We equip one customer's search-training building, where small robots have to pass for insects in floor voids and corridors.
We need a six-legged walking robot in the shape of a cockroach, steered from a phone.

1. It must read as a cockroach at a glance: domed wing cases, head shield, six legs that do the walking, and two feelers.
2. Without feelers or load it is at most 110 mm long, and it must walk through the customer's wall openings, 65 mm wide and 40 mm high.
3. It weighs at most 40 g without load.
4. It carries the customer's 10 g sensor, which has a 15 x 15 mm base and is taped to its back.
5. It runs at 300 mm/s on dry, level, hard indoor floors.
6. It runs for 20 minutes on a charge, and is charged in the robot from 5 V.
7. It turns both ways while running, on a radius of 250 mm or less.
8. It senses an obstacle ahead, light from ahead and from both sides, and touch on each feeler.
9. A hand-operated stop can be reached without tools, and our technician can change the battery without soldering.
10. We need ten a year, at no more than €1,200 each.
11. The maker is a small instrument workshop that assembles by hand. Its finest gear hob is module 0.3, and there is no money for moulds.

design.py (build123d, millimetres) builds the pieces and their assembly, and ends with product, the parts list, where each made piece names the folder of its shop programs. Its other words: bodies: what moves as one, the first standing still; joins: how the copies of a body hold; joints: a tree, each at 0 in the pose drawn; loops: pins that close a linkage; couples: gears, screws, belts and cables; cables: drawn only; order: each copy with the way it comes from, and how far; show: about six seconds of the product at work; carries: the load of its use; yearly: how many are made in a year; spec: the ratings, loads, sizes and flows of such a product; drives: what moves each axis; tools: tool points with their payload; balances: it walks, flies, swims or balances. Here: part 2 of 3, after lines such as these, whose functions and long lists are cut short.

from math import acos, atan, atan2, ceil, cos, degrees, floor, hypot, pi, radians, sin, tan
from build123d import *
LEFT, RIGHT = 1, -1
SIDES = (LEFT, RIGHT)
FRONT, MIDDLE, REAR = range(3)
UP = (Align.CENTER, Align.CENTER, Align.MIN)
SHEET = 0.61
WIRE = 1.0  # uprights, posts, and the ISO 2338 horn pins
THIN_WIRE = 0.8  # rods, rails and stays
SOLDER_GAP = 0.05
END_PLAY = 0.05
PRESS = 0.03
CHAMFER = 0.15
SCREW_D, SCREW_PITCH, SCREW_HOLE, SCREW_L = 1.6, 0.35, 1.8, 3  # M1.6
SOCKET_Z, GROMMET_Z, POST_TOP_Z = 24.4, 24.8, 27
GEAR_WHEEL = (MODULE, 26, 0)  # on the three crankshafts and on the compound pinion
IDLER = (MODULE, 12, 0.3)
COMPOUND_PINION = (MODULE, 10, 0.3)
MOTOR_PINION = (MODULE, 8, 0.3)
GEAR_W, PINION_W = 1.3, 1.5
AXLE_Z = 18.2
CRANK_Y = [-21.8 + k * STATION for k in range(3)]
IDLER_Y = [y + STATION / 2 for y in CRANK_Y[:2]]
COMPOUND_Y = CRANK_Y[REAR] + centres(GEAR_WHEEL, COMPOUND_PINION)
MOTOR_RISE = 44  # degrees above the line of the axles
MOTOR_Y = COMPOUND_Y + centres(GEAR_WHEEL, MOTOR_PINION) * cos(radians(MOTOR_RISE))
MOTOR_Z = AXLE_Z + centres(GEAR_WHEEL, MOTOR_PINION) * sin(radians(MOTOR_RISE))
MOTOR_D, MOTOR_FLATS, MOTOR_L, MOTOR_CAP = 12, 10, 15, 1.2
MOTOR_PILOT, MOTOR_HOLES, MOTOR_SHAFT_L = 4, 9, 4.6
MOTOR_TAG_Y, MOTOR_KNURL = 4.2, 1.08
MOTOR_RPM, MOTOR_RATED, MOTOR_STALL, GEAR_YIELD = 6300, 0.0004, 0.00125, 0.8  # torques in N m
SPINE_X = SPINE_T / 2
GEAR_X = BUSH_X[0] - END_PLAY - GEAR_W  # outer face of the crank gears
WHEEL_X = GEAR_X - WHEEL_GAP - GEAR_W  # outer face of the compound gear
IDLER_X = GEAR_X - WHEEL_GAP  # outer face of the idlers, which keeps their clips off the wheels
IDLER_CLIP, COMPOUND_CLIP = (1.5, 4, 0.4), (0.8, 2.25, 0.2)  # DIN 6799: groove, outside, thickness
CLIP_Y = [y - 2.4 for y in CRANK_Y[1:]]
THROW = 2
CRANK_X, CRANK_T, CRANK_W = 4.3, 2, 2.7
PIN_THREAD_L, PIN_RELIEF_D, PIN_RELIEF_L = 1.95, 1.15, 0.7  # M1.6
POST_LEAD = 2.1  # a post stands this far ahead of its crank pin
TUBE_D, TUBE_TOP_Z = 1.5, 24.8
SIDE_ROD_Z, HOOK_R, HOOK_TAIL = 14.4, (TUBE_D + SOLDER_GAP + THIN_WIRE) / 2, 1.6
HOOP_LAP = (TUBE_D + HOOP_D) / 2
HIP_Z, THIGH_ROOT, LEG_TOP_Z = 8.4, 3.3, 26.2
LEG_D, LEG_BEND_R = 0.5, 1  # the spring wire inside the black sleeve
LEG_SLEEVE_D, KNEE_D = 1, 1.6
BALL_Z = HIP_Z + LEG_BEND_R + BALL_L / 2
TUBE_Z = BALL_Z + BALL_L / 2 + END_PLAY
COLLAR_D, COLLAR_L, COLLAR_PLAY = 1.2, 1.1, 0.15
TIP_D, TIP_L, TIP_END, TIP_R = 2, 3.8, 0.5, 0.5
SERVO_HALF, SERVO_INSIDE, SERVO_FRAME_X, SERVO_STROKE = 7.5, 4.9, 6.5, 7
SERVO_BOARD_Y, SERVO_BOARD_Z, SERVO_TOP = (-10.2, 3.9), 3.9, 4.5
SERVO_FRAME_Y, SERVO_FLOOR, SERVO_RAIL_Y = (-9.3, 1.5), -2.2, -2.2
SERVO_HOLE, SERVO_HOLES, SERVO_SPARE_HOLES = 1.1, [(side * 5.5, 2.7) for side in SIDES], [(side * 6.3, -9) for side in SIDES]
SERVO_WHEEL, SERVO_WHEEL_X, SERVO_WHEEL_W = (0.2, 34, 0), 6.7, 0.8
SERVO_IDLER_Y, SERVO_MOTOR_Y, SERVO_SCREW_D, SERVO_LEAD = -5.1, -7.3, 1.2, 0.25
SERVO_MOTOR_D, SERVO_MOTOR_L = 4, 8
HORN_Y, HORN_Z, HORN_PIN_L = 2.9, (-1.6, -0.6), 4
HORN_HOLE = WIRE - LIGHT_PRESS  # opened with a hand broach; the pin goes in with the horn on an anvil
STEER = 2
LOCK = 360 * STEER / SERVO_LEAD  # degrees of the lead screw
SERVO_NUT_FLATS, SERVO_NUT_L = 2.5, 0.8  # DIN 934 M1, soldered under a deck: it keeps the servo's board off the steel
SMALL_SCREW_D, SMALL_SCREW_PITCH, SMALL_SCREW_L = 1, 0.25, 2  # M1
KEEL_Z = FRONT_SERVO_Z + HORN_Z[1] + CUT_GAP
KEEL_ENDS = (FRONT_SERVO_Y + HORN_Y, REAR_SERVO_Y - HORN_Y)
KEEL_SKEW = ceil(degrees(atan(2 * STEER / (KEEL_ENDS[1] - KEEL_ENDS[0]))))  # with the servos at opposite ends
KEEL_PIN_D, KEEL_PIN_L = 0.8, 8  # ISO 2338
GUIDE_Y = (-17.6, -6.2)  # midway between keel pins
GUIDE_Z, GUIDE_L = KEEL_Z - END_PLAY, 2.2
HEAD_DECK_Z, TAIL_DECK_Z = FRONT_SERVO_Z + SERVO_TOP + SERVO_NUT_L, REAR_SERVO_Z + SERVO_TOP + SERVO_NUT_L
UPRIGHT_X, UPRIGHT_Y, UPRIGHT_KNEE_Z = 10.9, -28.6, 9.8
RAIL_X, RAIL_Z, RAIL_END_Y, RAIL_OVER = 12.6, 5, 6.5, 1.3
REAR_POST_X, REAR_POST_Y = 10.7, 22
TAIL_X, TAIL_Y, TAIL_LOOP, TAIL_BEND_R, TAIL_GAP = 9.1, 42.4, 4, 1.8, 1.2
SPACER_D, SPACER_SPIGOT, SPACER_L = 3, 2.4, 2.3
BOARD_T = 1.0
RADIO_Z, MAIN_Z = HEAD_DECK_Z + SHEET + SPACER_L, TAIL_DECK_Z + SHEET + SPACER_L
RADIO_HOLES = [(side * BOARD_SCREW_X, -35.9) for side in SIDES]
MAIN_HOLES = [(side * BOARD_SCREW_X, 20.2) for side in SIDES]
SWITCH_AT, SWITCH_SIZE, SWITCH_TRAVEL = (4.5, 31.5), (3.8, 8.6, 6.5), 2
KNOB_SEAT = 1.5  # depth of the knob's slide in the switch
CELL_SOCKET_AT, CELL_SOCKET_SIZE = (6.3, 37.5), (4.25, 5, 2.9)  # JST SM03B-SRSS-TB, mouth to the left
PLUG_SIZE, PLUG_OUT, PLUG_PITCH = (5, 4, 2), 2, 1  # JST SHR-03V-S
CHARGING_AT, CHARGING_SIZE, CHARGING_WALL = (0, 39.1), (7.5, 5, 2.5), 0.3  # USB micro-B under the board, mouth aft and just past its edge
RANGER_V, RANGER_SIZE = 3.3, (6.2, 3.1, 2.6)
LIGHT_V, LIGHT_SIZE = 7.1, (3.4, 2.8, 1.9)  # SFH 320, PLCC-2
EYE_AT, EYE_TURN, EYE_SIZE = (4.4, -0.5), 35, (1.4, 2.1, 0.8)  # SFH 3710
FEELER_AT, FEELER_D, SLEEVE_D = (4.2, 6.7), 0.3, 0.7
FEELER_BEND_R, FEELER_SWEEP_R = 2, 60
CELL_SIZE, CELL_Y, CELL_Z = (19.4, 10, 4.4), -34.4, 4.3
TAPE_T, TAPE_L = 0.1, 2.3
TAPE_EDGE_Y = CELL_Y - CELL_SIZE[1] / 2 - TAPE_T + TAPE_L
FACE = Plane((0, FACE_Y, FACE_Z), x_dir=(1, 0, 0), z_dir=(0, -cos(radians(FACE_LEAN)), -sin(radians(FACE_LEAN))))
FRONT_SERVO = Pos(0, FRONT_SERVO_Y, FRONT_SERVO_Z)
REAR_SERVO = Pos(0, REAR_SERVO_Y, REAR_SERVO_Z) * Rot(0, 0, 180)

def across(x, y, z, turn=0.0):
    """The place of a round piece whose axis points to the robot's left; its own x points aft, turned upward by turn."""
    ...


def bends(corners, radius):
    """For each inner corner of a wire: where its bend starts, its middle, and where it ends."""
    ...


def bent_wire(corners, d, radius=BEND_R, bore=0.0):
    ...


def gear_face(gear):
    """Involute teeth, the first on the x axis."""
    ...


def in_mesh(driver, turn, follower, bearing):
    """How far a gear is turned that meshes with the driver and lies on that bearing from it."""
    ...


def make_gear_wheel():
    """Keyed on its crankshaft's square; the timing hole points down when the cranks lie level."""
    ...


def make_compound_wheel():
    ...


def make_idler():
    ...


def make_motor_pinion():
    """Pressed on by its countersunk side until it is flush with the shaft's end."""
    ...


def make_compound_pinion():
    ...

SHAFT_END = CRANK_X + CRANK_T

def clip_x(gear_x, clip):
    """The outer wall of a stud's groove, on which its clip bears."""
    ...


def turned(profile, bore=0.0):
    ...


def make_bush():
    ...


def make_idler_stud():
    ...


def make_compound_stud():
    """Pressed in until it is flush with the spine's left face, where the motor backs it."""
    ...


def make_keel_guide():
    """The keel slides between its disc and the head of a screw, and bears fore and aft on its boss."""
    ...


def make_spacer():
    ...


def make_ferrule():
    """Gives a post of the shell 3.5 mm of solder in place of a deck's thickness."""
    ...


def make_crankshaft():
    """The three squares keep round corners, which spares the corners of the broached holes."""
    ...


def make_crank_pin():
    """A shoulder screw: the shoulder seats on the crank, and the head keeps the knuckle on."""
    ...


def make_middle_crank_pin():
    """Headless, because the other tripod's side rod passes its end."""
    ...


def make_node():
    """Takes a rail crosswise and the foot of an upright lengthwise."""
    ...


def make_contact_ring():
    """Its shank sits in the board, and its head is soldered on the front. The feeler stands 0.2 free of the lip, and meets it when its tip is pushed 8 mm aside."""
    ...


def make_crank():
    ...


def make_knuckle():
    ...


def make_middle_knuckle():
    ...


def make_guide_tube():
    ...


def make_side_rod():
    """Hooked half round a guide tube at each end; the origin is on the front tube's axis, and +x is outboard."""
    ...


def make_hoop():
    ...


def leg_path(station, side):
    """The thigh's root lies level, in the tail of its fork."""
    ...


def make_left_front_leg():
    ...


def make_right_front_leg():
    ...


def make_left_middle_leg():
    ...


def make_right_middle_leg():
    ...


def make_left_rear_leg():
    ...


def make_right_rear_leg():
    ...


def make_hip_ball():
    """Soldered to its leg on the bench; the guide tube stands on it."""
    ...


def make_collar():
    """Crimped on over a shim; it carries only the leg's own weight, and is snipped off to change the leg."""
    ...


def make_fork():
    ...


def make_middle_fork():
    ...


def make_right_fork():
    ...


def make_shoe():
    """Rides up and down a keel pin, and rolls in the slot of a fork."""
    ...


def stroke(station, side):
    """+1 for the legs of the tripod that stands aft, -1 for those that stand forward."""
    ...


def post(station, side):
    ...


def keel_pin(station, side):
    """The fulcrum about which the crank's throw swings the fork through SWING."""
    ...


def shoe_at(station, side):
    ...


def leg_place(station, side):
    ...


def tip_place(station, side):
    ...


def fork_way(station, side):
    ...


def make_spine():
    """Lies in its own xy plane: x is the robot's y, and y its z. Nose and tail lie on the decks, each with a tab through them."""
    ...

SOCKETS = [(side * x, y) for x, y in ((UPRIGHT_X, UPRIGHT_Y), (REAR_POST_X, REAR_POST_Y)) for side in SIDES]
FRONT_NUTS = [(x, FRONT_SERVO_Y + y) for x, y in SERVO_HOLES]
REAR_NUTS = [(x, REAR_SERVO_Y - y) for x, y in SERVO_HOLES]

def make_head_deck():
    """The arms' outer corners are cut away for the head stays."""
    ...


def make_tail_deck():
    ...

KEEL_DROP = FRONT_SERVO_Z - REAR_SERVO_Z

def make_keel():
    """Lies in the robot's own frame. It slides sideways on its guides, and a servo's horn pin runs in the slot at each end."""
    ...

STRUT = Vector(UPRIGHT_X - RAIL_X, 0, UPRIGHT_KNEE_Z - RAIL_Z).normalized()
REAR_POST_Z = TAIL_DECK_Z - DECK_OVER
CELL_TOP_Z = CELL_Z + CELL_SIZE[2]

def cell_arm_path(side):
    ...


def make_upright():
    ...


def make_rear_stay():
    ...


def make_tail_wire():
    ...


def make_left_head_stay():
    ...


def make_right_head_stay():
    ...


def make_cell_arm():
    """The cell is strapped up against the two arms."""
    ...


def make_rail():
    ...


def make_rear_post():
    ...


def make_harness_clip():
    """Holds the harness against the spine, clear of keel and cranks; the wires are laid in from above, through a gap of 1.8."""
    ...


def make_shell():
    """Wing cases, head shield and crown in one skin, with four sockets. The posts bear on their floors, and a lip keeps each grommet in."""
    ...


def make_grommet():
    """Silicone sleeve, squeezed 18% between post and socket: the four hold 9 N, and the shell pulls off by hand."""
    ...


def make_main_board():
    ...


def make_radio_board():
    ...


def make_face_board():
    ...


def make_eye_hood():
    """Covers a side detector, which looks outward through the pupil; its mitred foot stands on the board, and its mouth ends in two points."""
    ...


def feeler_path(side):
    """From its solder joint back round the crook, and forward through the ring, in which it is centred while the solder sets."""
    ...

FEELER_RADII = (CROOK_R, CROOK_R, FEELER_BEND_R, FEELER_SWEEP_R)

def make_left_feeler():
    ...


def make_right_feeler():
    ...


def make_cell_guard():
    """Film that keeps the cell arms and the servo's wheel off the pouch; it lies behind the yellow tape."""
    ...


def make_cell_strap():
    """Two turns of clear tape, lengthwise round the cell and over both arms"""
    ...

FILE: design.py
def leg_sleeve(station, side):
    """From the fork's tail to the end of the shin, doubled at the knee."""
    path = leg_path(station, side)
    root, knee = Vector(THIGH_ROOT, 0, HIP_Z), path[-2]
    run = [root + (knee - root).normalized() * 2 * CHAMFER, *path[-2:]]
    outside, wire = bent_wire(run, LEG_SLEEVE_D, LEG_BEND_R), bent_wire(run, LEG_D, LEG_BEND_R)
    with BuildPart() as sleeve:
        add(outside)
        with Locations(bends(run, LEG_BEND_R)[0][1]):
            Sphere(KNEE_D / 2)
        add(wire, mode=Mode.SUBTRACT)
    return sleeve.part


def make_left_front_sleeve():
    return leg_sleeve(FRONT, LEFT)


def make_right_front_sleeve():
    return leg_sleeve(FRONT, RIGHT)


def make_left_middle_sleeve():
    return leg_sleeve(MIDDLE, LEFT)


def make_right_middle_sleeve():
    return leg_sleeve(MIDDLE, RIGHT)


def make_left_rear_sleeve():
    return leg_sleeve(REAR, LEFT)


def make_right_rear_sleeve():
    return leg_sleeve(REAR, RIGHT)


def make_foot_tip():
    """A closed cap: the end of the shin stands on its floor."""
    with BuildPart() as cap:
        Cylinder(TIP_D / 2, TIP_L, align=UP)
        fillet(cap.edges().sort_by(Axis.Z)[0], TIP_R)
        with Locations((0, 0, TIP_END)):
            Cylinder((LEG_SLEEVE_D + SOLDER_GAP) / 2, TIP_L, align=UP, mode=Mode.SUBTRACT)
    return cap.part


def make_feeler_sleeve():
    path = feeler_path(RIGHT)
    return bent_wire([bends(path, FEELER_RADII)[-2][2], *path[-2:]], SLEEVE_D, FEELER_SWEEP_R, FEELER_D)


def make_side_detector():
    with BuildPart() as detector:
        Box(*EYE_SIZE, align=UP)
        chamfer(detector.edges().group_by(Axis.Z)[-1], CHAMFER)
    return detector.part


def make_ranger():
    with BuildPart() as ranger:
        Box(*RANGER_SIZE, align=UP)
        fillet(ranger.edges().filter_by(Axis.Z), 0.5)
        with BuildSketch(Plane.XY.offset(RANGER_SIZE[2])):
            with GridLocations(3, 0, 2, 1):
                RectangleRounded(2.2, 2, 0.6)
        extrude(amount=-0.6, mode=Mode.SUBTRACT)
        with Locations([(side * 1.5, 0, RANGER_SIZE[2] - 0.9) for side in SIDES]):
            Sphere(0.8)
    return ranger.part


def make_light_sensor():
    with BuildPart() as sensor:
        Box(*LIGHT_SIZE, align=UP)
        fillet(sensor.edges().filter_by(Axis.Z), 0.6)
        with Locations((0, 0, LIGHT_SIZE[2])):
            Cylinder(1, 0.6, mode=Mode.SUBTRACT)
        with Locations((0, 0, LIGHT_SIZE[2] - 0.7)):
            Sphere(0.8)
    return sensor.part


def motor_section():
    with BuildSketch() as section:
        Circle(MOTOR_D / 2)
        Rectangle(MOTOR_D + 1, MOTOR_FLATS, mode=Mode.INTERSECT)
    return section.sketch


def make_motor_can():
    """The face is at z = 0 and the shaft points to -z."""
    section = motor_section()
    with BuildPart() as can:
        extrude(section, amount=MOTOR_L - MOTOR_CAP)
        with Locations((0, 0, -0.8)):
            Cylinder(MOTOR_PILOT / 2, 0.8, align=UP)
        Cylinder(WIRE / 2 + 0.02, 2 * MOTOR_L, mode=Mode.SUBTRACT)
        with GridLocations(MOTOR_HOLES, 0, 2, 1):
            Cylinder(SCREW_D / 2, 2.5, align=UP, mode=Mode.SUBTRACT)
    return can.part


def make_motor_cap():
    section = motor_section()
    with BuildPart() as cap:
        extrude(section, amount=MOTOR_CAP)
        chamfer(cap.edges().group_by(Axis.Z)[-1], 0.4)
        Cylinder(2, MOTOR_CAP + 0.5, align=UP)
        with Locations([(way * MOTOR_TAG_Y, 0, MOTOR_CAP) for way in SIDES]):
            Box(0.3, 1.2, 0.6, align=UP)
    return cap.part


def make_motor_shaft():
    with BuildPart() as shaft:
        with Locations((0, 0, -MOTOR_SHAFT_L)):
            Cylinder(WIRE / 2, MOTOR_SHAFT_L + MOTOR_L - MOTOR_CAP - END_PLAY, align=UP)
            Cylinder(MOTOR_KNURL / 2, PINION_W + END_PLAY, align=UP)
    return shaft.part


def make_servo_board():
    with BuildPart() as board:
        with BuildSketch(Plane.XY.offset(SERVO_BOARD_Z)):
            with Locations((0, sum(SERVO_BOARD_Y) / 2)):
                RectangleRounded(2 * SERVO_HALF, SERVO_BOARD_Y[1] - SERVO_BOARD_Y[0], 0.6)
            with Locations(SERVO_HOLES + SERVO_SPARE_HOLES):
                Circle(SERVO_HOLE / 2, mode=Mode.SUBTRACT)
        extrude(amount=SERVO_TOP - SERVO_BOARD_Z)
    return board.part


def make_servo_frame():
    """Two cheeks and a rail; the longer cheek holds the motor and the idler."""
    height, cheek = SERVO_BOARD_Z - SERVO_FLOOR, SERVO_FRAME_X - SERVO_INSIDE
    with BuildPart() as frame:
        for side, front in ((LEFT, SERVO_FRAME_Y[0]), (RIGHT, SERVO_RAIL_Y)):
            with Locations((side * (SERVO_INSIDE + cheek / 2), (front + SERVO_FRAME_Y[1]) / 2, SERVO_FLOOR)):
                Box(cheek, SERVO_FRAME_Y[1] - front, height, align=UP)
        fillet(frame.edges().filter_by(Axis.X).group_by(Axis.Z)[0], 1.2)
        with Locations((0, SERVO_RAIL_Y, SERVO_BOARD_Z)):
            Box(2 * SERVO_INSIDE, 0.7, 1.2, align=(Align.CENTER, Align.MIN, Align.MAX))
        with BuildSketch(Plane.YZ.offset(SERVO_FRAME_X)):
            with Locations((SERVO_IDLER_Y, 0)):
                Circle(1.4)
        extrude(amount=SERVO_HALF - SERVO_FRAME_X)
        with Locations((0, 0, 0), (0, SERVO_MOTOR_Y, 0)):
            Cylinder(SERVO_SCREW_D / 2 + 0.02, 2 * SERVO_HALF, rotation=(0, 90, 0), mode=Mode.SUBTRACT)
    return frame.part


def make_servo_motor():
    """The coreless motor and its pinion, along z."""
    back = SERVO_INSIDE - SERVO_MOTOR_L
    return turned([(SERVO_MOTOR_D - 0.6, back), (SERVO_MOTOR_D, back + 0.3), (SERVO_MOTOR_D, SERVO_INSIDE), (SERVO_SCREW_D, SERVO_INSIDE),
                   (SERVO_SCREW_D, SERVO_WHEEL_X), (1.5, SERVO_WHEEL_X), (1.5, SERVO_HALF)])


def make_servo_wheel():
    """The toothed wheel on its lead screw, along z."""
    teeth = gear_face(SERVO_WHEEL)
    with BuildPart() as wheel:
        with BuildSketch(Plane.XY.offset(SERVO_WHEEL_X)):
            add(teeth)
        extrude(amount=SERVO_WHEEL_W)
        Cylinder(SERVO_SCREW_D / 2, 2 * SERVO_WHEEL_X)
        with Locations((0, 0, -SERVO_WHEEL_X - 0.3)):
            Cylinder(1, 0.4, align=UP)
    return wheel.part


def make_servo_slider():
    width = 2 * SERVO_INSIDE - SERVO_STROKE
    with BuildPart() as slider:
        with Locations((0, 0, -1.9)):
            Box(width, 2.8, SERVO_BOARD_Z + 1.9 - END_PLAY, align=UP)
        with BuildSketch(Plane.XY.offset(HORN_Z[0])):
            SlotCenterPoint((0, HORN_Y / 2), (0, HORN_Y), 2)
            with Locations((0, HORN_Y)):
                Circle(HORN_HOLE / 2, mode=Mode.SUBTRACT)
        extrude(amount=HORN_Z[1] - HORN_Z[0])
        Cylinder(SERVO_SCREW_D / 2 + 0.02, width, rotation=(0, 90, 0), mode=Mode.SUBTRACT)
    return slider.part


def make_cell():
    with BuildPart() as cell:
        Box(*CELL_SIZE, align=UP)
        fillet(cell.edges().filter_by(Axis.Y), 0.7)
    return cell.part


def make_cell_tape():
    """Polyimide tape over the cell's protection board."""
    width, length, height = CELL_SIZE
    with BuildPart() as tape:
        with Locations((0, (TAPE_L - length) / 2 - TAPE_T, -TAPE_T)):
            Box(width - 0.4, TAPE_L, height + 2 * TAPE_T, align=UP)
        Box(width, length, height, align=UP, mode=Mode.SUBTRACT)
    return tape.part


def make_switch_body():
    with BuildPart() as switch:
        Box(*SWITCH_SIZE, align=UP)
        with Locations((0, 0, SWITCH_SIZE[2] - KNOB_SEAT)):
            Box(2.5, 3.5 + SWITCH_TRAVEL, 1, align=UP, mode=Mode.SUBTRACT)
            Box(1.6, 1.5 + SWITCH_TRAVEL, KNOB_SEAT, align=UP, mode=Mode.SUBTRACT)
    return switch.part


def make_switch_knob():
    with BuildPart() as knob:
        Box(2.4, 3.5, 0.9, align=UP)
        Box(1.5, 1.5, 3.3, align=UP)
    return knob.part


PLUG_X = CELL_SOCKET_SIZE[0] / 2 + PLUG_OUT - PLUG_SIZE[0] / 2


def make_cell_socket():
    with BuildPart() as socket:
        Box(*CELL_SOCKET_SIZE, align=UP)
        with Locations((PLUG_X, 0, CELL_SOCKET_SIZE[2] / 2)):
            Box(PLUG_SIZE[0], PLUG_SIZE[1] - PRESS, PLUG_SIZE[2], mode=Mode.SUBTRACT)
    return socket.part


def make_cell_plug():
    with BuildPart() as plug:
        Box(*PLUG_SIZE)
    return plug.part


def make_charging_socket():
    """Its mouth is toward +y, with the contacts' tongue inside."""
    width, length, height = CHARGING_SIZE
    with BuildPart() as socket:
        Box(width, length, height, align=UP)
        with Locations((0, 1, height / 2)):
            Box(width - 2 * CHARGING_WALL, length, height - 2 * CHARGING_WALL, mode=Mode.SUBTRACT)
        with Locations((0, 0, height / 2)):
            Box(width / 2, length - 1, 0.6)
    return socket.part


def dowel(d, length):
    """ISO 2338."""
    return turned([(0.8 * d, 0), (d, 0.1 * d), (d, length - 0.1 * d), (0.8 * d, length)])


def e_clip(groove, outside, thickness):
    """DIN 6799, open toward +x."""
    with BuildPart() as clip:
        with BuildSketch():
            Circle(outside / 2)
            Circle(groove / 2, mode=Mode.SUBTRACT)
            Rectangle(outside, 0.85 * groove, align=(Align.MIN, Align.CENTER), mode=Mode.SUBTRACT)
            with PolarLocations(groove / 2, 2, 120, 240):
                Circle(groove / 3, mode=Mode.SUBTRACT)
        extrude(amount=thickness)
    return clip.part


def make_servo_screw():
    """DIN 84 M1 x 2."""
    with BuildPart() as screw:
        Cylinder(1, 0.7, align=UP)
        with Locations((0, 0, -SMALL_SCREW_L)):
            Cylinder(SMALL_SCREW_D / 2, SMALL_SCREW_L, align=UP)
        with Locations((0, 0, 0.7)):
            Box(2, 0.3, 0.6, mode=Mode.SUBTRACT)
    return screw.part


def make_servo_nut():
    with BuildPart() as nut:
        with BuildSketch():
            RegularPolygon(SERVO_NUT_FLATS / 2, 6, major_radius=False)
            Circle(SMALL_SCREW_D / 2, mode=Mode.SUBTRACT)
        extrude(amount=SERVO_NUT_L)
    return nut.part


def make_motor_screw():
    """ISO 4762 M1.6 x 3."""
    with BuildPart() as screw:
        Cylinder(1.5, 1.6, align=UP)
        with Locations((0, 0, -SCREW_L)):
            Cylinder(SCREW_D / 2, SCREW_L, align=UP)
        with BuildSketch(Plane.XY.offset(1.6)):
            RegularPolygon(0.75, 6, major_radius=False)
        extrude(amount=-0.9, mode=Mode.SUBTRACT)
    return screw.part


def make_board_screw():
    """ISO 7045 M1.6 x 3."""
    with BuildPart() as screw:
        Cylinder(1.6, 1.3, align=UP)
        fillet(screw.edges().sort_by(Axis.Z)[-1], 0.7)
        with Locations((0, 0, -SCREW_L)):
            Cylinder(SCREW_D / 2, SCREW_L, align=UP)
        with BuildSketch(Plane.XY.offset(1.3)):
            Rectangle(1.6, 0.4)
            Rectangle(0.4, 1.6)
        extrude(amount=-0.7, mode=Mode.SUBTRACT)
    return screw.part


# ---------------------------------------------------------------- assembly

HIPS = [(station, side) for station in range(3) for side in SIDES]
OUTER_HIPS = [hip for hip in HIPS if hip[0] != MIDDLE]
COMPOUND_TURN = in_mesh(GEAR_WHEEL, 0, COMPOUND_PINION, 0)


def crank_place(station, side):
    return across(CRANK_X if side == LEFT else -SHAFT_END, CRANK_Y[station], AXLE_Z, 90 - 90 * stroke(station, side))


def crank_pin_place(station, side):
    return Plane((side * SHAFT_END, post(station, side).Y + POST_LEAD, AXLE_Z), z_dir=(side, 0, 0)).location


def knuckle_place(station, side):
    return Pos(post(station, side)) * Pos(0, 0, AXLE_Z) * Rot(0, 90 - 90 * side, 0)


def fork_place(station, side):
    return Plane(post(station, side) + Vector(0, 0, HIP_Z - SHEET / 2), x_dir=fork_way(station, side), z_dir=(0, 0, 1)).location


def hoop_place(front, rear):
    start, end = post(*front) + Vector(0, HOOP_LAP, 0), post(*rear) - Vector(0, HOOP_LAP, 0)
    return Plane(start, x_dir=end - start, z_dir=(0, 0, 1)).location


def eye_place(side):
    return FACE.location * Pos(side * EYE_AT[0], EYE_AT[1], BOARD_T) * Rot(0, 0, 90 - 90 * side)


def cell_arm_place(side):
    _, corner, end = cell_arm_path(side)
    return Plane(corner, x_dir=Vector(end) - Vector(corner), z_dir=(0, 0, 1)).location


def lengthwise(x, y, z):
    return Pos(x, y, z) * Rot(-90, 0, 0)


def hanging(x, y, z):
    return Pos(x, y, z) * Rot(180, 0, 0)


if __name__ == "__main__":
    bush, crankshaft, gear_wheel, idler, crank = make_bush(), make_crankshaft(), make_gear_wheel(), make_idler(), make_crank()
    outer_knuckle, middle_knuckle, guide_tube, side_rod, hoop = make_knuckle(), make_middle_knuckle(), make_guide_tube(), make_side_rod(), make_hoop()
    shoe, left_fork, right_fork, ball, foot_tip, collar = make_shoe(), make_fork(), make_right_fork(), make_hip_ball(), make_foot_tip(), make_collar()
    upright, rear_stay, rear_post, tail_wire, cell_arm = make_upright(), make_rear_stay(), make_rear_post(), make_tail_wire(), make_cell_arm()
    rail, node, hood, detector, ring = make_rail(), make_node(), make_eye_hood(), make_side_detector(), make_contact_ring()
    servo_board, servo_frame, servo_wheel, servo_slider = make_servo_board(), make_servo_frame(), make_servo_wheel(), make_servo_slider()
    servo_motor, servo_screw, motor_screw, pan_screw = make_servo_motor(), make_servo_screw(), make_motor_screw(), make_board_screw()
    crank_pin, middle_pin, idler_stud, idler_clip = make_crank_pin(), make_middle_crank_pin(), make_idler_stud(), e_clip(*IDLER_CLIP)
    keel_guide, spacer, servo_nut, ferrule = make_keel_guide(), make_spacer(), make_servo_nut(), make_ferrule()
    shoe_pin, horn_pin, clip, grommet = dowel(KEEL_PIN_D, KEEL_PIN_L), dowel(WIRE, HORN_PIN_L), make_harness_clip(), make_grommet()
    servos = (FRONT_SERVO, REAR_SERVO)
    mounts = [(*hole, RADIO_Z) for hole in RADIO_HOLES] + [(*hole, MAIN_Z) for hole in MAIN_HOLES]
    servo_mounts = [(*at, HEAD_DECK_Z) for at in FRONT_NUTS] + [(*at, TAIL_DECK_Z) for at in REAR_NUTS]
    post_feet = [(*at, HEAD_DECK_Z + SHEET) for at in SOCKETS[:2]] + [(*at, TAIL_DECK_Z + SHEET) for at in SOCKETS[2:]]
    switch = Pos(*SWITCH_AT, MAIN_Z) * Rot(0, 180, 0)
    cell_socket = Pos(*CELL_SOCKET_AT, MAIN_Z + BOARD_T)

    assembly = Compound(children=[
        across(-SPINE_X, 0, 0) * make_spine(),  # Spine-1
        Pos(0, 0, HEAD_DECK_Z) * make_head_deck(),  # Head deck-1
        Pos(0, 0, TAIL_DECK_Z) * make_tail_deck(),  # Tail deck-1
        *[Pos(0, y, GUIDE_Z) * keel_guide for y in GUIDE_Y],  # Keel guide
        *[Pos(x, y, z - SPACER_L) * spacer for x, y, z in mounts],  # Spacer
        *[hanging(*at) * servo_nut for at in servo_mounts],  # Servo nut
        *[Pos(*at) * ferrule for at in post_feet],  # Ferrule
        *[across(0, y, AXLE_Z) * bush for y in CRANK_Y],  # Bush
        *[across(0, y, AXLE_Z) * idler_stud for y in IDLER_Y],  # Idler stud
        across(0, COMPOUND_Y, AXLE_Z) * make_compound_stud(),  # Compound stud-1
        *[Pos(side * UPRIGHT_X, UPRIGHT_Y, 0) * Rot(0, 0, 90 - 90 * side) * upright for side in SIDES],  # Upright
        *[Pos(side * RAIL_X, 0, 0) * rear_stay for side in SIDES],  # Rear stay
        *[Pos(side * REAR_POST_X, REAR_POST_Y, REAR_POST_Z) * rear_post for side in SIDES],  # Rear post
        *[Pos(side * TAIL_X, 0, TAIL_DECK_Z + SHEET + THIN_WIRE / 2) * tail_wire for side in SIDES],  # Tail wire
        *[cell_arm_place(side) * cell_arm for side in SIDES],  # Cell arm
        Location() * make_left_head_stay(),  # Left head stay-1
        Location() * make_right_head_stay(),  # Right head stay-1
        *[Pos(side * RAIL_X, UPRIGHT_Y, RAIL_Z) * Rot(0, side * degrees(atan2(STRUT.X, STRUT.Z)), 0) * node for side in SIDES],  # Node
        *[Pos(side * RAIL_X, RAIL_END_Y, RAIL_Z) * node for side in SIDES],  # Node
        *[lengthwise(side * RAIL_X, UPRIGHT_Y - RAIL_OVER, RAIL_Z) * rail for side in SIDES],  # Rail
        *[Pos(0, y, 0) * clip for y in CLIP_Y],  # Harness clip

        *[across(0, y, AXLE_Z) * crankshaft for y in CRANK_Y],  # Crankshaft
        *[across(GEAR_X, y, AXLE_Z) * gear_wheel for y in CRANK_Y],  # Gear wheel
        *[across(IDLER_X, y, AXLE_Z, in_mesh(GEAR_WHEEL, 0, IDLER, 0)) * idler for y in IDLER_Y],  # Idler
        *[across(clip_x(IDLER_X, IDLER_CLIP), y, AXLE_Z, -90) * idler_clip for y in IDLER_Y],  # Idler clip
        across(WHEEL_X, COMPOUND_Y, AXLE_Z, COMPOUND_TURN) * make_compound_pinion(),  # Compound pinion-1
        across(WHEEL_X, COMPOUND_Y, AXLE_Z, COMPOUND_TURN) * make_compound_wheel(),  # Compound wheel-1
        across(clip_x(WHEEL_X, COMPOUND_CLIP), COMPOUND_Y, AXLE_Z, -90) * e_clip(*COMPOUND_CLIP),  # Compound clip-1
        *[crank_place(*hip) * crank for hip in HIPS],  # Crank
        *[crank_pin_place(*hip) * crank_pin for hip in OUTER_HIPS],  # Crank pin
        *[crank_pin_place(MIDDLE, side) * middle_pin for side in SIDES],  # Middle crank pin
        across(SPINE_X, MOTOR_Y, MOTOR_Z) * make_motor_can(),  # Motor can-1
        across(SPINE_X + MOTOR_L - MOTOR_CAP, MOTOR_Y, MOTOR_Z) * make_motor_cap(),  # Motor cap-1
        across(SPINE_X, MOTOR_Y, MOTOR_Z) * make_motor_shaft(),  # Motor shaft-1
        across(WHEEL_X - (PINION_W - GEAR_W) / 2, MOTOR_Y, MOTOR_Z, in_mesh(GEAR_WHEEL, COMPOUND_TURN, MOTOR_PINION, MOTOR_RISE)) * make_motor_pinion(),  # Motor pinion-1
        *[Plane((-SPINE_X, MOTOR_Y + way * MOTOR_HOLES / 2, MOTOR_Z), z_dir=(-1, 0, 0)).location * motor_screw for way in SIDES],  # Motor screw

        *[knuckle_place(*hip) * outer_knuckle for hip in OUTER_HIPS],  # Knuckle
        *[knuckle_place(MIDDLE, side) * middle_knuckle for side in SIDES],  # Middle knuckle
        *[Pos(post(*hip)) * Pos(0, 0, TUBE_Z) * guide_tube for hip in HIPS],  # Guide tube
        *[Pos(post(FRONT, side)) * Pos(0, 0, SIDE_ROD_Z) * Rot(0, 90 - 90 * side, 0) * side_rod for side in SIDES],  # Side rod
        hoop_place((FRONT, LEFT), (MIDDLE, RIGHT)) * hoop,  # Hoop-1
        hoop_place((MIDDLE, LEFT), (REAR, RIGHT)) * hoop,  # Hoop-2
        leg_place(FRONT, LEFT) * make_left_front_leg(),  # Left front leg-1
        leg_place(FRONT, RIGHT) * make_right_front_leg(),  # Right front leg-1
        leg_place(MIDDLE, LEFT) * make_left_middle_leg(),  # Left middle leg-1
        leg_place(MIDDLE, RIGHT) * make_right_middle_leg(),  # Right middle leg-1
        leg_place(REAR, LEFT) * make_left_rear_leg(),  # Left rear leg-1
        leg_place(REAR, RIGHT) * make_right_rear_leg(),  # Right rear leg-1
        leg_place(FRONT, LEFT) * make_left_front_sleeve(),  # Left front sleeve-1
        leg_place(FRONT, RIGHT) * make_right_front_sleeve(),  # Right front sleeve-1
        leg_place(MIDDLE, LEFT) * make_left_middle_sleeve(),  # Left middle sleeve-1
        leg_place(MIDDLE, RIGHT) * make_right_middle_sleeve(),  # Right middle sleeve-1
        leg_place(REAR, LEFT) * make_left_rear_sleeve(),  # Left rear sleeve-1
        leg_place(REAR, RIGHT) * make_right_rear_sleeve(),  # Right rear sleeve-1
        *[fork_place(station, LEFT) * left_fork for station in (FRONT, REAR)],  # Fork
        fork_place(MIDDLE, LEFT) * make_middle_fork(),  # Middle fork-1
        *[fork_place(station, RIGHT) * right_fork for station in range(3)],  # Right fork
        *[Pos(post(*hip)) * Pos(0, 0, BALL_Z) * ball for hip in HIPS],  # Hip ball
        *[Pos(post(*hip)) * Pos(0, 0, TUBE_TOP_Z + COLLAR_PLAY) * collar for hip in HIPS],  # Collar
        *[tip_place(*hip) * foot_tip for hip in HIPS],  # Foot tip

        Location() * make_keel(),  # Keel-1
        *[Pos(keel_pin(*hip)) * Pos(0, 0, KEEL_Z + SHEET - KEEL_PIN_L) * shoe_pin for hip in HIPS],  # Keel pin
        *[hanging(0, y, GUIDE_Z) * pan_screw for y in GUIDE_Y],  # Keel screw
        *[Pos(shoe_at(*hip)) * shoe for hip in HIPS],  # Shoe
        *[place * servo_board for place in servos],  # Servo board
        *[place * servo_frame for place in servos],  # Servo frame
        *[place * across(0, SERVO_MOTOR_Y, 0) * servo_motor for place in servos],  # Servo motor
        *[place * across(0, 0, 0) * servo_wheel for place in servos],  # Servo wheel
        *[place * servo_slider for place in servos],  # Servo slider
        *[place * Pos(0, HORN_Y, HORN_Z[0]) * horn_pin for place in servos],  # Horn pin
        *[hanging(x, y, z - SERVO_NUT_L - SERVO_TOP + SERVO_BOARD_Z) * servo_screw for x, y, z in servo_mounts],  # Servo screw

        Pos(0, 0, RADIO_Z) * make_radio_board(),  # Radio board-1
        Pos(0, 0, MAIN_Z) * make_main_board(),  # Main board-1
        *[Pos(x, y, z + BOARD_T) * pan_screw for x, y, z in mounts],  # Board screw
        switch * make_switch_body(),  # Switch body-1
        switch * Pos(0, -SWITCH_TRAVEL / 2, SWITCH_SIZE[2] - KNOB_SEAT + END_PLAY) * make_switch_knob(),  # Switch knob-1
        Pos(*CHARGING_AT, MAIN_Z) * Rot(0, 180, 0) * make_charging_socket(),  # Charging socket-1
        cell_socket * make_cell_socket(),  # Cell socket-1
        cell_socket * Pos(PLUG_X, 0, CELL_SOCKET_SIZE[2] / 2) * make_cell_plug(),  # Cell plug-1
        Pos(0, CELL_Y, CELL_Z) * make_cell(),  # Cell-1
        Pos(0, CELL_Y, CELL_Z) * make_cell_tape(),  # Cell tape-1
        Pos(0, TAPE_EDGE_Y, CELL_TOP_Z) * make_cell_guard(),  # Cell guard-1
        Pos(0, TAPE_EDGE_Y, CELL_Z) * make_cell_strap(),  # Cell strap-1

        FACE.location * make_face_board(),  # Face board-1
        FACE.location * Pos(0, RANGER_V, BOARD_T) * make_ranger(),  # Ranger-1
        FACE.location * Pos(0, LIGHT_V, BOARD_T) * make_light_sensor(),  # Light sensor-1
        *[eye_place(side) * detector for side in SIDES],  # Side detector
        *[eye_place(side) * hood for side in SIDES],  # Eye hood
        *[FACE.location * Pos(side * FEELER_AT[0], FEELER_AT[1], BOARD_T) * ring for side in SIDES],  # Contact ring
        Location() * make_left_feeler(),  # Left feeler-1
        Location() * make_right_feeler(),  # Right feeler-1
        Location() * make_feeler_sleeve(),  # Feeler sleeve-1
        Location() * make_shell(),  # Shell-1
        *[Pos(*at, GROMMET_Z) * grommet for at in SOCKETS],  # Grommet
    ])


# ---------------------------------------------------------------- product


def made(name, material, finish, **more):
    return {name: {"folder": name.lower().replace(" ", "_"), "material": material, "finish": finish, **more}}


def copies(piece, *numbers):
    return [f"{piece}-{n}" for n in numbers]


def put(names, way=None, travel=15):
    return {"put": names, "from": list(way), "travel": travel} if way else {"put": names}


def threads(d, pitch, spans, male=False):
    return [{"male": male, "d": d, "pitch": pitch, "from": start, "to": end} for start, end in spans]


BRASS, SHEET_BRASS, STEEL, TURNING_STEEL, STAINLESS = "brass C360", "brass C260", "steel C45", "free-cutting steel 11SMnPb30", "stainless steel 304"
BRONZE, SPRING_WIRE, BLACK_STEEL, BRIGHT = "phosphor bronze", "stainless spring steel 301", "blackened steel", "stainless steel"
MOTOR = f"N20 brushed DC motor 3.7 V 0.5 W, {MOTOR_RPM} rpm under load, 1 mm knurled shaft"
SERVO = f"linear micro servo 1.5 g with lead screw, open board, {SERVO_STROKE} mm stroke, 3.7 V 0.3 W, 0.8 N"
SWITCH = "slide switch SPDT 6 V 1 A, surface mount"
X, Y, Z = Vector(1, 0, 0), Vector(0, 1, 0), Vector(0, 0, 1)
STATIONS = ("front", "middle", "rear")
HIP_NAMES = [f"{'left' if side == LEFT else 'right'} {STATIONS[station]}" for station, side in HIPS]
LEG_COPIES = [f"{name.capitalize()} leg-1" for name in HIP_NAMES]
SLEEVE_COPIES = [f"{name.capitalize()} sleeve-1" for name in HIP_NAMES]
FORK_COPIES = ["Fork-1", "Right fork-1", "Middle fork-1", "Right fork-2", "Fork-2", "Right fork-3"]
KNUCKLE_COPIES = copies("Knuckle", 1, 2) + copies("Middle knuckle", 1, 2) + copies("Knuckle", 3, 4)
PIN_COPIES = copies("Crank pin", 1, 2) + copies("Middle crank pin", 1, 2) + copies("Crank pin", 3, 4)
STAY_COPIES = ["Left head stay-1", "Right head stay-1"]
FEELER_COPIES = ["Left feeler-1", "Right feeler-1"]
POST_COPIES = copies("Upright", 1, 2) + copies("Rear post", 1, 2)
STUD_COPIES = copies("Idler stud", 1, 2) + ["Compound stud-1"]
TRIPOD = ["tripod A" if stroke(*hip) > 0 else "tripod B" for hip in HIPS]
HOOP_TUBES = [(1, 1), (1, 4), (2, 3), (2, 6)]
SIX, FOUR, THREE, TWO = range(1, 7), range(1, 5), range(1, 4), range(1, 3)
PIN_THREAD = threads(SCREW_D, SCREW_PITCH, [((0, 0, -PIN_RELIEF_L), (0, 0, -PIN_THREAD_L))], male=True)


def crank_pin_at(station, side):
    return post(station, side) + Vector(0, POST_LEAD, AXLE_Z)


pieces = {
    **made("Shell", "resin", "#d2a24c paint"), **made("Grommet", "silicone", "#e8382c plastic"),
    **made("Spine", STEEL, BLACK_STEEL), **made("Head deck", STEEL, BLACK_STEEL), **made("Tail deck", STEEL, BLACK_STEEL),
    **made("Keel", STEEL, BLACK_STEEL), **made("Keel guide", STEEL, BLACK_STEEL, threads=threads(SCREW_D, SCREW_PITCH, [((0, 0, 0), (0, 0, GUIDE_L))])),
    **made("Spacer", BRASS, "brass", threads=threads(SCREW_D, SCREW_PITCH, [((0, 0, SPACER_L), (0, 0, -SHEET))])),
    **made("Ferrule", BRASS, "tin"), **made("Node", BRASS, "tin"),
    **made("Bush", BRONZE, "bronze"), **made("Crankshaft", TURNING_STEEL, "steel"),

    **made("Crank", BRASS, "brass", threads=threads(SCREW_D, SCREW_PITCH, [((THROW, 0, CRANK_T), (THROW, 0, 0))])),
    **made("Crank pin", TURNING_STEEL, "steel", threads=PIN_THREAD), **made("Middle crank pin", TURNING_STEEL, "steel", threads=PIN_THREAD),
    **made("Gear wheel", TURNING_STEEL, BLACK_STEEL), **made("Compound wheel", TURNING_STEEL, BLACK_STEEL),
    **made("Idler", BRASS, "brass"), **made("Compound pinion", BRASS, "brass"), **made("Motor pinion", BRASS, "brass"),
    **made("Idler stud", TURNING_STEEL, "steel"), **made("Compound stud", TURNING_STEEL, "steel"),
    **made("Knuckle", BRASS, "brass"), **made("Middle knuckle", BRASS, "brass"), **made("Guide tube", BRONZE, "bronze"),
    **made("Side rod", STAINLESS, BRIGHT), **made("Hoop", STAINLESS, BRIGHT), **made("Rail", STAINLESS, BRIGHT),
    **{name: piece for leg in HIP_NAMES for name, piece in made(f"{leg.capitalize()} leg", SPRING_WIRE, BRIGHT, flexible=True).items()},
    **made("Fork", STAINLESS, BRIGHT), **made("Middle fork", STAINLESS, BRIGHT), **made("Right fork", STAINLESS, BRIGHT),
    **made("Hip ball", BRASS, "tin"), **made("Collar", SHEET_BRASS, "brass"), **made("Shoe", BRASS, "brass"),
    **made("Upright", BRONZE, "copper"), **made("Rear stay", BRONZE, "copper"), **made("Rear post", BRONZE, "copper"),
    **made("Tail wire", BRONZE, "copper"), **made("Cell arm", BRONZE, "copper"), **made("Harness clip", SHEET_BRASS, "brass"),
    **made("Left head stay", BRONZE, "copper"), **made("Right head stay", BRONZE, "copper"),
    **made("Main board", "FR4", "#5d6b22 plastic"), **made("Radio board", "FR4", "#1f8a4c plastic"), **made("Face board", "FR4", "#7d7a34 plastic"),
    **made("Eye hood", "resin", "black plastic"), **made("Contact ring", BRONZE, "tin"), **made("Cell guard", "PET", "dark grey plastic"),
    **made("Left feeler", SPRING_WIRE, BRIGHT, flexible=True), **made("Right feeler", SPRING_WIRE, BRIGHT, flexible=True),
    "Keel pin": {"bought": f"ISO2338 {KEEL_PIN_D}x{KEEL_PIN_L}", "finish": BLACK_STEEL}, "Horn pin": {"bought": f"ISO2338 {WIRE:g}x{HORN_PIN_L}"},
    "Idler clip": {"bought": f"DIN6799 {IDLER_CLIP[0]}"},
    "Compound clip": {"bought": f"E-clip DIN 6799 for a {COMPOUND_CLIP[0]} mm groove", "material": "spring steel", "finish": BLACK_STEEL, "grams": 0.005},
    # All screws and the crank pins are locked with low-strength threadlocker
    "Motor screw": {"bought": "ISO4762 M1.6x3"}, "Board screw": {"bought": "ISO7045 M1.6x3"}, "Keel screw": {"bought": "ISO7045 M1.6x3"},
    "Servo screw": {"bought": "slotted cheese head screw DIN 84 M1 x 2", "material": "steel", "finish": "steel", "grams": 0.03,
                    "threads": threads(SMALL_SCREW_D, SMALL_SCREW_PITCH, [((0, 0, 0), (0, 0, -SMALL_SCREW_L))], male=True)},
    "Servo nut": {"bought": "hexagon nut DIN 934 M1, brass", "material": "brass", "finish": "brass", "grams": 0.03,
                  "threads": threads(SMALL_SCREW_D, SMALL_SCREW_PITCH, [((0, 0, 0), (0, 0, SERVO_NUT_L))])},
    **{f"{leg.capitalize()} sleeve": {"bought": "PVC heat-shrink sleeve 1 mm, black", "material": "PVC", "finish": "black plastic", "grams": 0.02, "flexible": True}
       for leg in HIP_NAMES},
    "Foot tip": {"bought": "soft vinyl end cap, 1 mm bore, red", "material": "PVC", "finish": "#e8382c plastic", "grams": 0.012},
    "Motor can": {"bought": MOTOR, "material": "steel", "finish": "zinc steel", "grams": 4.4,
                  "threads": threads(SCREW_D, SCREW_PITCH, [((way * MOTOR_HOLES / 2, 0, 0), (way * MOTOR_HOLES / 2, 0, 2.5)) for way in SIDES])},
    "Motor cap": {"bought": MOTOR, "material": "PA6", "finish": "black plastic", "grams": 0.3},
    "Motor shaft": {"bought": MOTOR, "material": "steel", "finish": "steel", "grams": 0.12},
    "Servo board": {"bought": SERVO, "material": "FR4", "finish": "#7a1518 plastic", "grams": 0.35},
    "Servo frame": {"bought": SERVO, "material": "PA6", "finish": "#a9a9a4 plastic", "grams": 0.3},
    "Servo motor": {"bought": SERVO, "material": "steel", "finish": "nickel", "grams": 0.65},
    "Servo wheel": {"bought": SERVO, "material": "acetal (POM)", "finish": "#cfcfca plastic", "grams": 0.15},
    "Servo slider": {"bought": SERVO, "material": "acetal (POM)", "finish": "#cfcfca plastic", "grams": 0.05},
    "Switch body": {"bought": SWITCH, "material": "PA6", "finish": "black plastic", "grams": 0.3},
    "Switch knob": {"bought": SWITCH, "material": "PA6", "finish": "black plastic", "grams": 0.02},
    "Cell": {"bought": "lithium polymer cell 451020, 3.7 V 80 mAh 10C, with protection circuit and thermistor", "material": "aluminium", "finish": "aluminium", "grams": 2.1},
    "Cell socket": {"bought": "JST SH socket SM03B-SRSS-TB, 1 A", "material": "PA6", "finish": "#d8d2bc plastic", "grams": 0.07},
    "Cell plug": {"bought": "JST SH plug SHR-03V-S, keyed, 1 A", "material": "PA6", "finish": "#d8d2bc plastic", "grams": 0.04},
    "Charging socket": {"bought": "USB micro-B socket, surface mount", "material": "steel", "finish": "nickel", "grams": 0.3},
    "Cell tape": {"bought": "polyimide tape 19 mm", "material": "PET", "finish": "#b5a410 plastic", "grams": 0.03},
    "Cell strap": {"bought": "clear polyester tape 3 mm", "material": "PET", "finish": "clear", "grams": 0.02, "flexible": True},
    "Ranger": {"bought": "reflective infrared sensor, emitter and phototransistor with daylight filter, 3 V 15 mA", "material": "PC", "finish": "black plastic", "grams": 0.08},
    "Light sensor": {"bought": "phototransistor SFH 320, 3 V", "material": "PC", "finish": "black plastic", "grams": 0.03},
    "Side detector": {"bought": "ambient light phototransistor SFH 3710, 3 V", "material": "PC", "finish": "#1c1822 plastic", "grams": 0.005},
    "Feeler sleeve": {"bought": "heat-shrink sleeve 0.6 mm, black", "material": "HDPE", "finish": "black plastic", "grams": 0.02, "flexible": True},
}

bodies = {
    "frame": ["Spine-1"],
    **{f"{name} crank": [f"Crankshaft-{n}", f"Gear wheel-{n}", *copies("Crank", 2 * n - 1, 2 * n), *PIN_COPIES[2 * n - 2:2 * n]] for n, name in zip(THREE, STATIONS)},
    "front idler": ["Idler-1"], "rear idler": ["Idler-2"],
    "compound gear": ["Compound pinion-1", "Compound wheel-1"],
    "motor rotor": ["Motor shaft-1", "Motor pinion-1"],
    **{name: [f"Side rod-{n}", f"Hoop-{n}", *[copy for k in SIX if TRIPOD[k - 1] == name for copy in (f"Guide tube-{k}", KNUCKLE_COPIES[k - 1])]]
       for n, name in zip(TWO, ("tripod A", "tripod B"))},
    **{f"{name} leg": [leg, lever, sleeve, f"Hip ball-{k}", f"Collar-{k}", f"Foot tip-{k}"]
       for k, name, leg, lever, sleeve in zip(SIX, HIP_NAMES, LEG_COPIES, FORK_COPIES, SLEEVE_COPIES)},
    "front slider": ["Servo slider-1", "Horn pin-1"], "rear slider": ["Servo slider-2", "Horn pin-2"],
    "front servo wheel": ["Servo wheel-1"], "rear servo wheel": ["Servo wheel-2"],
    "keel": ["Keel-1", *copies("Keel pin", *SIX)],
    **{f"{name} shoe": [f"Shoe-{k}"] for k, name in zip(SIX, HIP_NAMES)},
    "switch knob": ["Switch knob-1"],
}

DECKS = ["Head deck-1", "Head deck-1", "Tail deck-1", "Tail deck-1"]

joins = [
    # Silver-soldered by torch in jigs: the frame and the keel, which are then blackened, and the two tripods, on pins at the cranks' pitch
    *[[copy, "Spine-1", "solder"] for copy in ("Head deck-1", "Tail deck-1", *copies("Keel guide", *TWO))],
    *[[f"{piece}-{n}", plate, "solder"] for piece in ("Spacer", "Servo nut", "Ferrule") for n, plate in zip(FOUR, DECKS)],
    *[[f"Keel pin-{k}", "Keel-1", "solder"] for k in SIX],
    *[[f"Guide tube-{k}", block, "solder"] for k, block in zip(SIX, KNUCKLE_COPIES)],
    *[[f"Side rod-{n}", f"Guide tube-{n + skip}", "solder"] for n in TWO for skip in (0, 4)],
    *[[f"Hoop-{n}", f"Guide tube-{k}", "solder"] for n, k in HOOP_TUBES],
    # Soft-soldered with an iron, on lands that are left bright; stainless is tinned first, and keeps its spring temper
    *[[copy, leg, "solder"] for k, leg, lever in zip(SIX, LEG_COPIES, FORK_COPIES) for copy in (lever, f"Hip ball-{k}")],
    *[[copy, "Spine-1", "solder"] for copy in copies("Harness clip", *TWO)],
    *[[wire, f"Ferrule-{n}", "solder"] for n, wire in zip(FOUR, POST_COPIES)],
    *[[copy, "Head deck-1", "solder"] for copy in STAY_COPIES],
    *[[f"{piece}-{n}", "Tail deck-1", "solder"] for piece in ("Rear stay", "Tail wire") for n in TWO],
    *[[f"Cell arm-{n}", f"Upright-{n}", "solder"] for n in TWO],
    *[[f"Node-{n + skip}", f"{piece}-{n}", "solder"] for n in TWO for skip, piece in ((0, "Upright"), (2, "Rear stay"), (0, "Rail"), (2, "Rail"))],
    *[[copy, "Face board-1", "solder"] for copy in (*STAY_COPIES, *FEELER_COPIES, "Ranger-1", "Light sensor-1", *copies("Side detector", *TWO), *copies("Contact ring", *TWO))],
    ["Switch body-1", "Main board-1", "solder"], ["Cell socket-1", "Main board-1", "solder"], ["Charging socket-1", "Main board-1", "solder"],
    # Pressed; the reamer goes through the bushes once more when they are in
    *[[copy, "Spine-1", "press"] for copy in (*copies("Bush", *THREE), *STUD_COPIES)],
    *[[f"Gear wheel-{n}", f"Crankshaft-{n}", "press"] for n in THREE],
    *[[f"Crank-{k}", f"Crankshaft-{(k + 1) // 2}", "press"] for k in SIX],
    ["Compound wheel-1", "Compound pinion-1", "press"], ["Motor pinion-1", "Motor shaft-1", "press"],
    *[[f"Horn pin-{n}", f"Servo slider-{n}", "press"] for n in TWO],
    *[[f"Collar-{k}", leg, "crimp"] for k, leg in zip(SIX, LEG_COPIES)],
    *[[clip, stud, "snap"] for clip, stud in zip(("Idler clip-1", "Idler clip-2", "Compound clip-1"), STUD_COPIES)],
    # Pushed on by hand
    *[[f"Grommet-{n}", holder, "press"] for n, wire in enumerate(POST_COPIES, 1) for holder in ("Shell-1", wire)],
    ["Cell plug-1", "Cell socket-1", "press"],  # a friction lock
    # Shrunk on with hot air
    ["Feeler sleeve-1", "Right feeler-1", "press"], *[[sleeve, leg, "press"] for sleeve, leg in zip(SLEEVE_COPIES, LEG_COPIES)],
    # Cyanoacrylate
    *[[f"Foot tip-{k}", sleeve, "glue"] for k, sleeve in zip(SIX, SLEEVE_COPIES)],
    *[[f"Eye hood-{n}", "Face board-1", "glue"] for n in TWO],
    # Self-adhesive tape and film; the strap is cut to change the cell
    *[[copy, "Cell-1", "glue"] for copy in ("Cell tape-1", "Cell guard-1", "Cell strap-1")], *[["Cell strap-1", f"Cell arm-{n}", "tie"] for n in TWO],
]


def hinge(name, on, moves, at, axis=X):
    return {"name": name, "type": "hinge", "on": on, "moves": moves, "at": at, "axis": axis}


def hip_range(station, side):
    """What the crank and the steering together make of a hip's swing."""
    ends = [post(station, side), post(station, side) - Y * 2 * THROW * stroke(station, side)]
    swings = [fork_way(station, side).get_signed_angle(keel_pin(station, side) + X * way * STEER - end, Z) for end in ends for way in SIDES]
    return [floor(min(swings)), ceil(max(swings))]


joints = [
    hinge("gait", "frame", "rear crank", (0, CRANK_Y[REAR], AXLE_Z)),
    hinge("middle crank", "frame", "middle crank", (0, CRANK_Y[MIDDLE], AXLE_Z)),
    hinge("front crank", "frame", "front crank", (0, CRANK_Y[FRONT], AXLE_Z)),
    *[hinge(name, "frame", name, (GEAR_X + GEAR_W / 2, y, AXLE_Z)) for name, y in zip(("front idler", "rear idler"), IDLER_Y)],
    hinge("compound gear", "frame", "compound gear", (GEAR_X, COMPOUND_Y, AXLE_Z)),
    hinge("motor rotor", "frame", "motor rotor", (SPINE_X, MOTOR_Y, MOTOR_Z)),
    hinge("tripod A", "rear crank", "tripod A", crank_pin_at(REAR, LEFT)),
    hinge("tripod B", "rear crank", "tripod B", crank_pin_at(REAR, RIGHT)),
    *[{**hinge(f"{name} hip", tripod, f"{name} leg", post(*hip) + Z * SIDE_ROD_Z, Z), "range": hip_range(*hip)} for hip, name, tripod in zip(HIPS, HIP_NAMES, TRIPOD)],
    *[{"name": f"{end} steer", "type": "slide", "on": "frame", "moves": f"{end} slider", "at": servo.position, "axis": X, "range": [-STEER, STEER]}
      for end, servo in (("front", FRONT_SERVO), ("rear", REAR_SERVO))],
    *[{**hinge(f"{end} servo wheel", "frame", f"{end} servo wheel", servo.position), "range": [-LOCK, LOCK]}
      for end, servo in (("front", FRONT_SERVO), ("rear", REAR_SERVO))],
    {"name": "keel", "type": "turn-slide", "on": "frame", "moves": "keel", "at": (0, GUIDE_Y[0], KEEL_Z + SHEET / 2), "axis": X, "about": Z,
     "range": {"slide": [-STEER, STEER], "turn": [-KEEL_SKEW, KEEL_SKEW]}},
    *[{"name": f"{name} lift", "type": "slide", "on": "keel", "moves": f"{name} shoe", "at": shoe_at(*hip), "axis": Z, "range": [-THROW, THROW]}
      for hip, name in zip(HIPS, HIP_NAMES)],
    {"name": "switch", "type": "slide", "on": "frame", "moves": "switch knob", "at": (*SWITCH_AT, MAIN_Z - SWITCH_SIZE[2]), "axis": Y,
     "range": [0, SWITCH_TRAVEL], "holds_by": ["Switch knob-1", "Switch body-1"]},  # the switch's own detent
]

loops = [
    *[{"between": [tripod, f"{STATIONS[hip[0]]} crank"], "at": crank_pin_at(*hip), "axis": X} for hip, tripod in zip(HIPS[:4], TRIPOD)],
    *[{"between": [f"{name} leg", f"{name} shoe"], "type": "slot", "at": shoe_at(*hip), "axis": Z, "along": fork_way(*hip)}
      for hip, name in zip(HIPS, HIP_NAMES)],
    *[{"between": ["keel", f"{end} slider"], "type": "slot", "at": (0, y, z + SHEET / 2), "axis": Z, "along": Y}
      for end, y, z in zip(("front", "rear"), KEEL_ENDS, (KEEL_Z, KEEL_Z - KEEL_DROP))],
]


def mesh(follows, drive, follower, driver, between):
    return {"follows": follows, "drive": drive, "ratio": -driver[1] / follower[1], "between": between}


couples = [
    mesh("rear idler", "gait", IDLER, GEAR_WHEEL, ["Idler-2", "Gear wheel-3"]),
    mesh("middle crank", "rear idler", GEAR_WHEEL, IDLER, ["Gear wheel-2", "Idler-2"]),
    mesh("front idler", "middle crank", IDLER, GEAR_WHEEL, ["Idler-1", "Gear wheel-2"]),
    mesh("front crank", "front idler", GEAR_WHEEL, IDLER, ["Gear wheel-1", "Idler-1"]),
    mesh("compound gear", "gait", COMPOUND_PINION, GEAR_WHEEL, ["Compound pinion-1", "Gear wheel-3"]),
    mesh("motor rotor", "compound gear", MOTOR_PINION, GEAR_WHEEL, ["Motor pinion-1", "Compound wheel-1"]),
    *[{"follows": f"{end} steer", "drive": f"{end} servo wheel", "ratio": -SERVO_LEAD / 360, "between": [f"Servo slider-{n}", f"Servo wheel-{n}"], "unit": True}
      for n, end in zip(TWO, ("front", "rear"))],
]

# Teeth, studs, journals, crank pins, posts, shoes and keel guides get PTFE grease as they go in, and again every ten hours of running
order = [
    put(["Spine-1"]), put(["Head deck-1"], -Z), put(["Tail deck-1"], -Z), put(copies("Keel guide", *TWO), -Z),
    put(copies("Spacer", *FOUR), Z), put(copies("Ferrule", *FOUR), Z), put(copies("Servo nut", *FOUR), -Z),
    put(copies("Bush", *THREE), X), put(copies("Idler stud", *TWO), X), put(["Compound stud-1"], -X), put(copies("Harness clip", *TWO), X),
    put(copies("Upright", *TWO), -Z, 30), put(STAY_COPIES, Z), put(copies("Cell arm", *TWO), -Z),
    put(copies("Rear stay", *TWO), -Z), put(copies("Rear post", *TWO), Z), put(copies("Tail wire", *TWO), Z),
    put(["Node-1"], -STRUT), put(["Node-2"], (STRUT.X, 0, -STRUT.Z)), put(copies("Node", 3, 4), -Z),
    *[step for n in THREE for step in (
        {"group": f"shaft {n}", "steps": [put([f"Crankshaft-{n}"]), put([f"Gear wheel-{n}"], -X)]}, put([f"@shaft {n}"], -X, 25))],
    put(copies("Idler", *TWO), -X), put(copies("Idler clip", *TWO), Z),
    put(copies("Crank", 1, 3, 5), X), put(copies("Crank", 2, 4, 6), -X),
    *[step for n, name, middle in ((1, "tripod A", 4), (2, "tripod B", 3)) for step in (
        {"group": name, "steps": [put([f"Side rod-{n}"]), put(copies("Guide tube", n, n + 4), Z, 20), put(copies("Knuckle", n, n + 2), Z), put([f"Hoop-{n}"], Z),
                                  put([f"Guide tube-{middle}"], -Z), put([KNUCKLE_COPIES[middle - 1]], -Z)]},
        put([f"@{name}"], Z, 25))],
    put(PIN_COPIES[0::2], X), put(PIN_COPIES[1::2], -X),
    {"group": "keel", "steps": [put(["Keel-1"]), put(copies("Keel pin", *SIX), -Z)]}, put(["@keel"], -Z), put(copies("Keel screw", *TWO), -Z),
    *[step for k, hip, leg, lever, sleeve in zip(SIX, HIPS, LEG_COPIES, FORK_COPIES, SLEEVE_COPIES) for step in (
        {"group": f"leg {k}", "steps": [put([leg]), put([f"Hip ball-{k}"], Z, 20), put([lever], -Z), {"put": [sleeve], "in_place": "threaded"},
                                        put([f"Foot tip-{k}"], -Plane(tip_place(*hip)).z_dir, 6), put([f"Shoe-{k}"], fork_way(*hip), 8)]},
        put([f"@leg {k}"], -Z, 30))],
    put(copies("Collar", *SIX), Z), put(copies("Rail", *TWO), -Y, 50),
    {"group": "motor", "steps": [put(["Motor can-1", "Motor cap-1", "Motor shaft-1"]), put(["Motor pinion-1"], -X)]},
    put(["@motor"], X, 25), put(copies("Motor screw", *TWO), -X),
    {"group": "compound gear", "steps": [put(["Compound pinion-1"]), put(["Compound wheel-1"], -X)]}, put(["@compound gear"], -X),
    put(["Compound clip-1"], Z),  # to reach the motor's front screw, this clip is pulled and the compound gear slipped off
    *[step for n, way in zip(TWO, (-Y, Y)) for step in (  # a servo comes up beyond the keel's end, and its horn pin slides into the open slot
        {"group": f"servo {n}", "steps": [put([f"Servo {part}-{n}" for part in ("board", "frame", "motor", "wheel", "slider")]), put([f"Horn pin-{n}"], -Z)]},
        {"put": [f"@servo {n}"], "path": [list(way * 2.5), list(-Z * 20)]}, put(copies("Servo screw", 2 * n - 1, 2 * n), -Z))],
    {"group": "face", "steps": [
        put(["Face board-1"]), put(["Ranger-1", "Light sensor-1", *copies("Side detector", *TWO), *copies("Contact ring", *TWO)], FACE.z_dir),
        *[{"put": [copy], "in_place": "threaded"} for copy in (*FEELER_COPIES, "Feeler sleeve-1")],  # the feelers go in from behind, tip first
        *[put([f"Eye hood-{n}"], FACE.z_dir * cos(radians(EYE_TURN)) + X * side * sin(radians(EYE_TURN))) for n, side in zip(TWO, SIDES)]]},
    put(["@face"], FACE.z_dir),
    put(["Radio board-1"], Z),
    {"group": "main board", "steps": [put(["Main board-1"]), put(["Cell socket-1"], Z), put(["Switch body-1", "Switch knob-1"], -Z), put(["Charging socket-1"], -Z)]}, put(["@main board"], Z),
    put(copies("Board screw", *FOUR), Z),
    {"group": "cell", "steps": [put(["Cell-1"]), put(["Cell tape-1"], -Y), put(["Cell guard-1"], Z)]}, put(["@cell"], -Z),
    {"put": ["Cell strap-1"], "in_place": "wound"}, put(["Cell plug-1"], X),
    {"group": "shell", "steps": [put(["Shell-1"]), put(copies("Grommet", *FOUR), -Z)]}, put(["@shell"], Z),
]


# ---------------------------------------------------------------- wiring

HOOKUP_D, LEAD_D, PINK = 0.45, 1.5, "#c9a5a0 plastic"
MAIN_TOP, RADIO_TOP, ARCH = MAIN_Z + BOARD_T, RADIO_Z + BOARD_T, 2.3
SERVO_PADS = [(SERVO_HALF, -1.5 - 0.6 * k, SERVO_BOARD_Z + 0.25) for k in range(3)]  # on the board's edge, above the wheel
MOTOR_TAG_X = SPINE_X + MOTOR_L + 0.6
MOTOR_LANE_X, MOTOR_LANE_Y = 3, 17.3  # the motor's wires keep off the board's screw
LANE_X, LANE_Z, LANE_PITCH, FLANK_X = 1.55, 16, 0.5, 12.1
LANES = [(layer, column) for layer in range(3) for column in range(3 if layer else 4)]  # radio board, front servo, cell


def cable(corners, d=HOOKUP_D, finish=PINK):
    """A wire laid through the corners with bends of 3.4 diameters' radius."""
    points = [Vector(c) for c in corners]
    ways = [(b - a).normalized() for a, b in zip(points, points[1:])]
    through = [["frame", points[0], ways[0]]]
    for (start, _, end), before, after in zip(bends(points, 3.4 * d), ways, ways[1:]):
        through += [["frame", start, before], ["frame", end, after]]
    return {"d": d, "finish": finish, "through": through + [["frame", points[-1], ways[-1]]]}
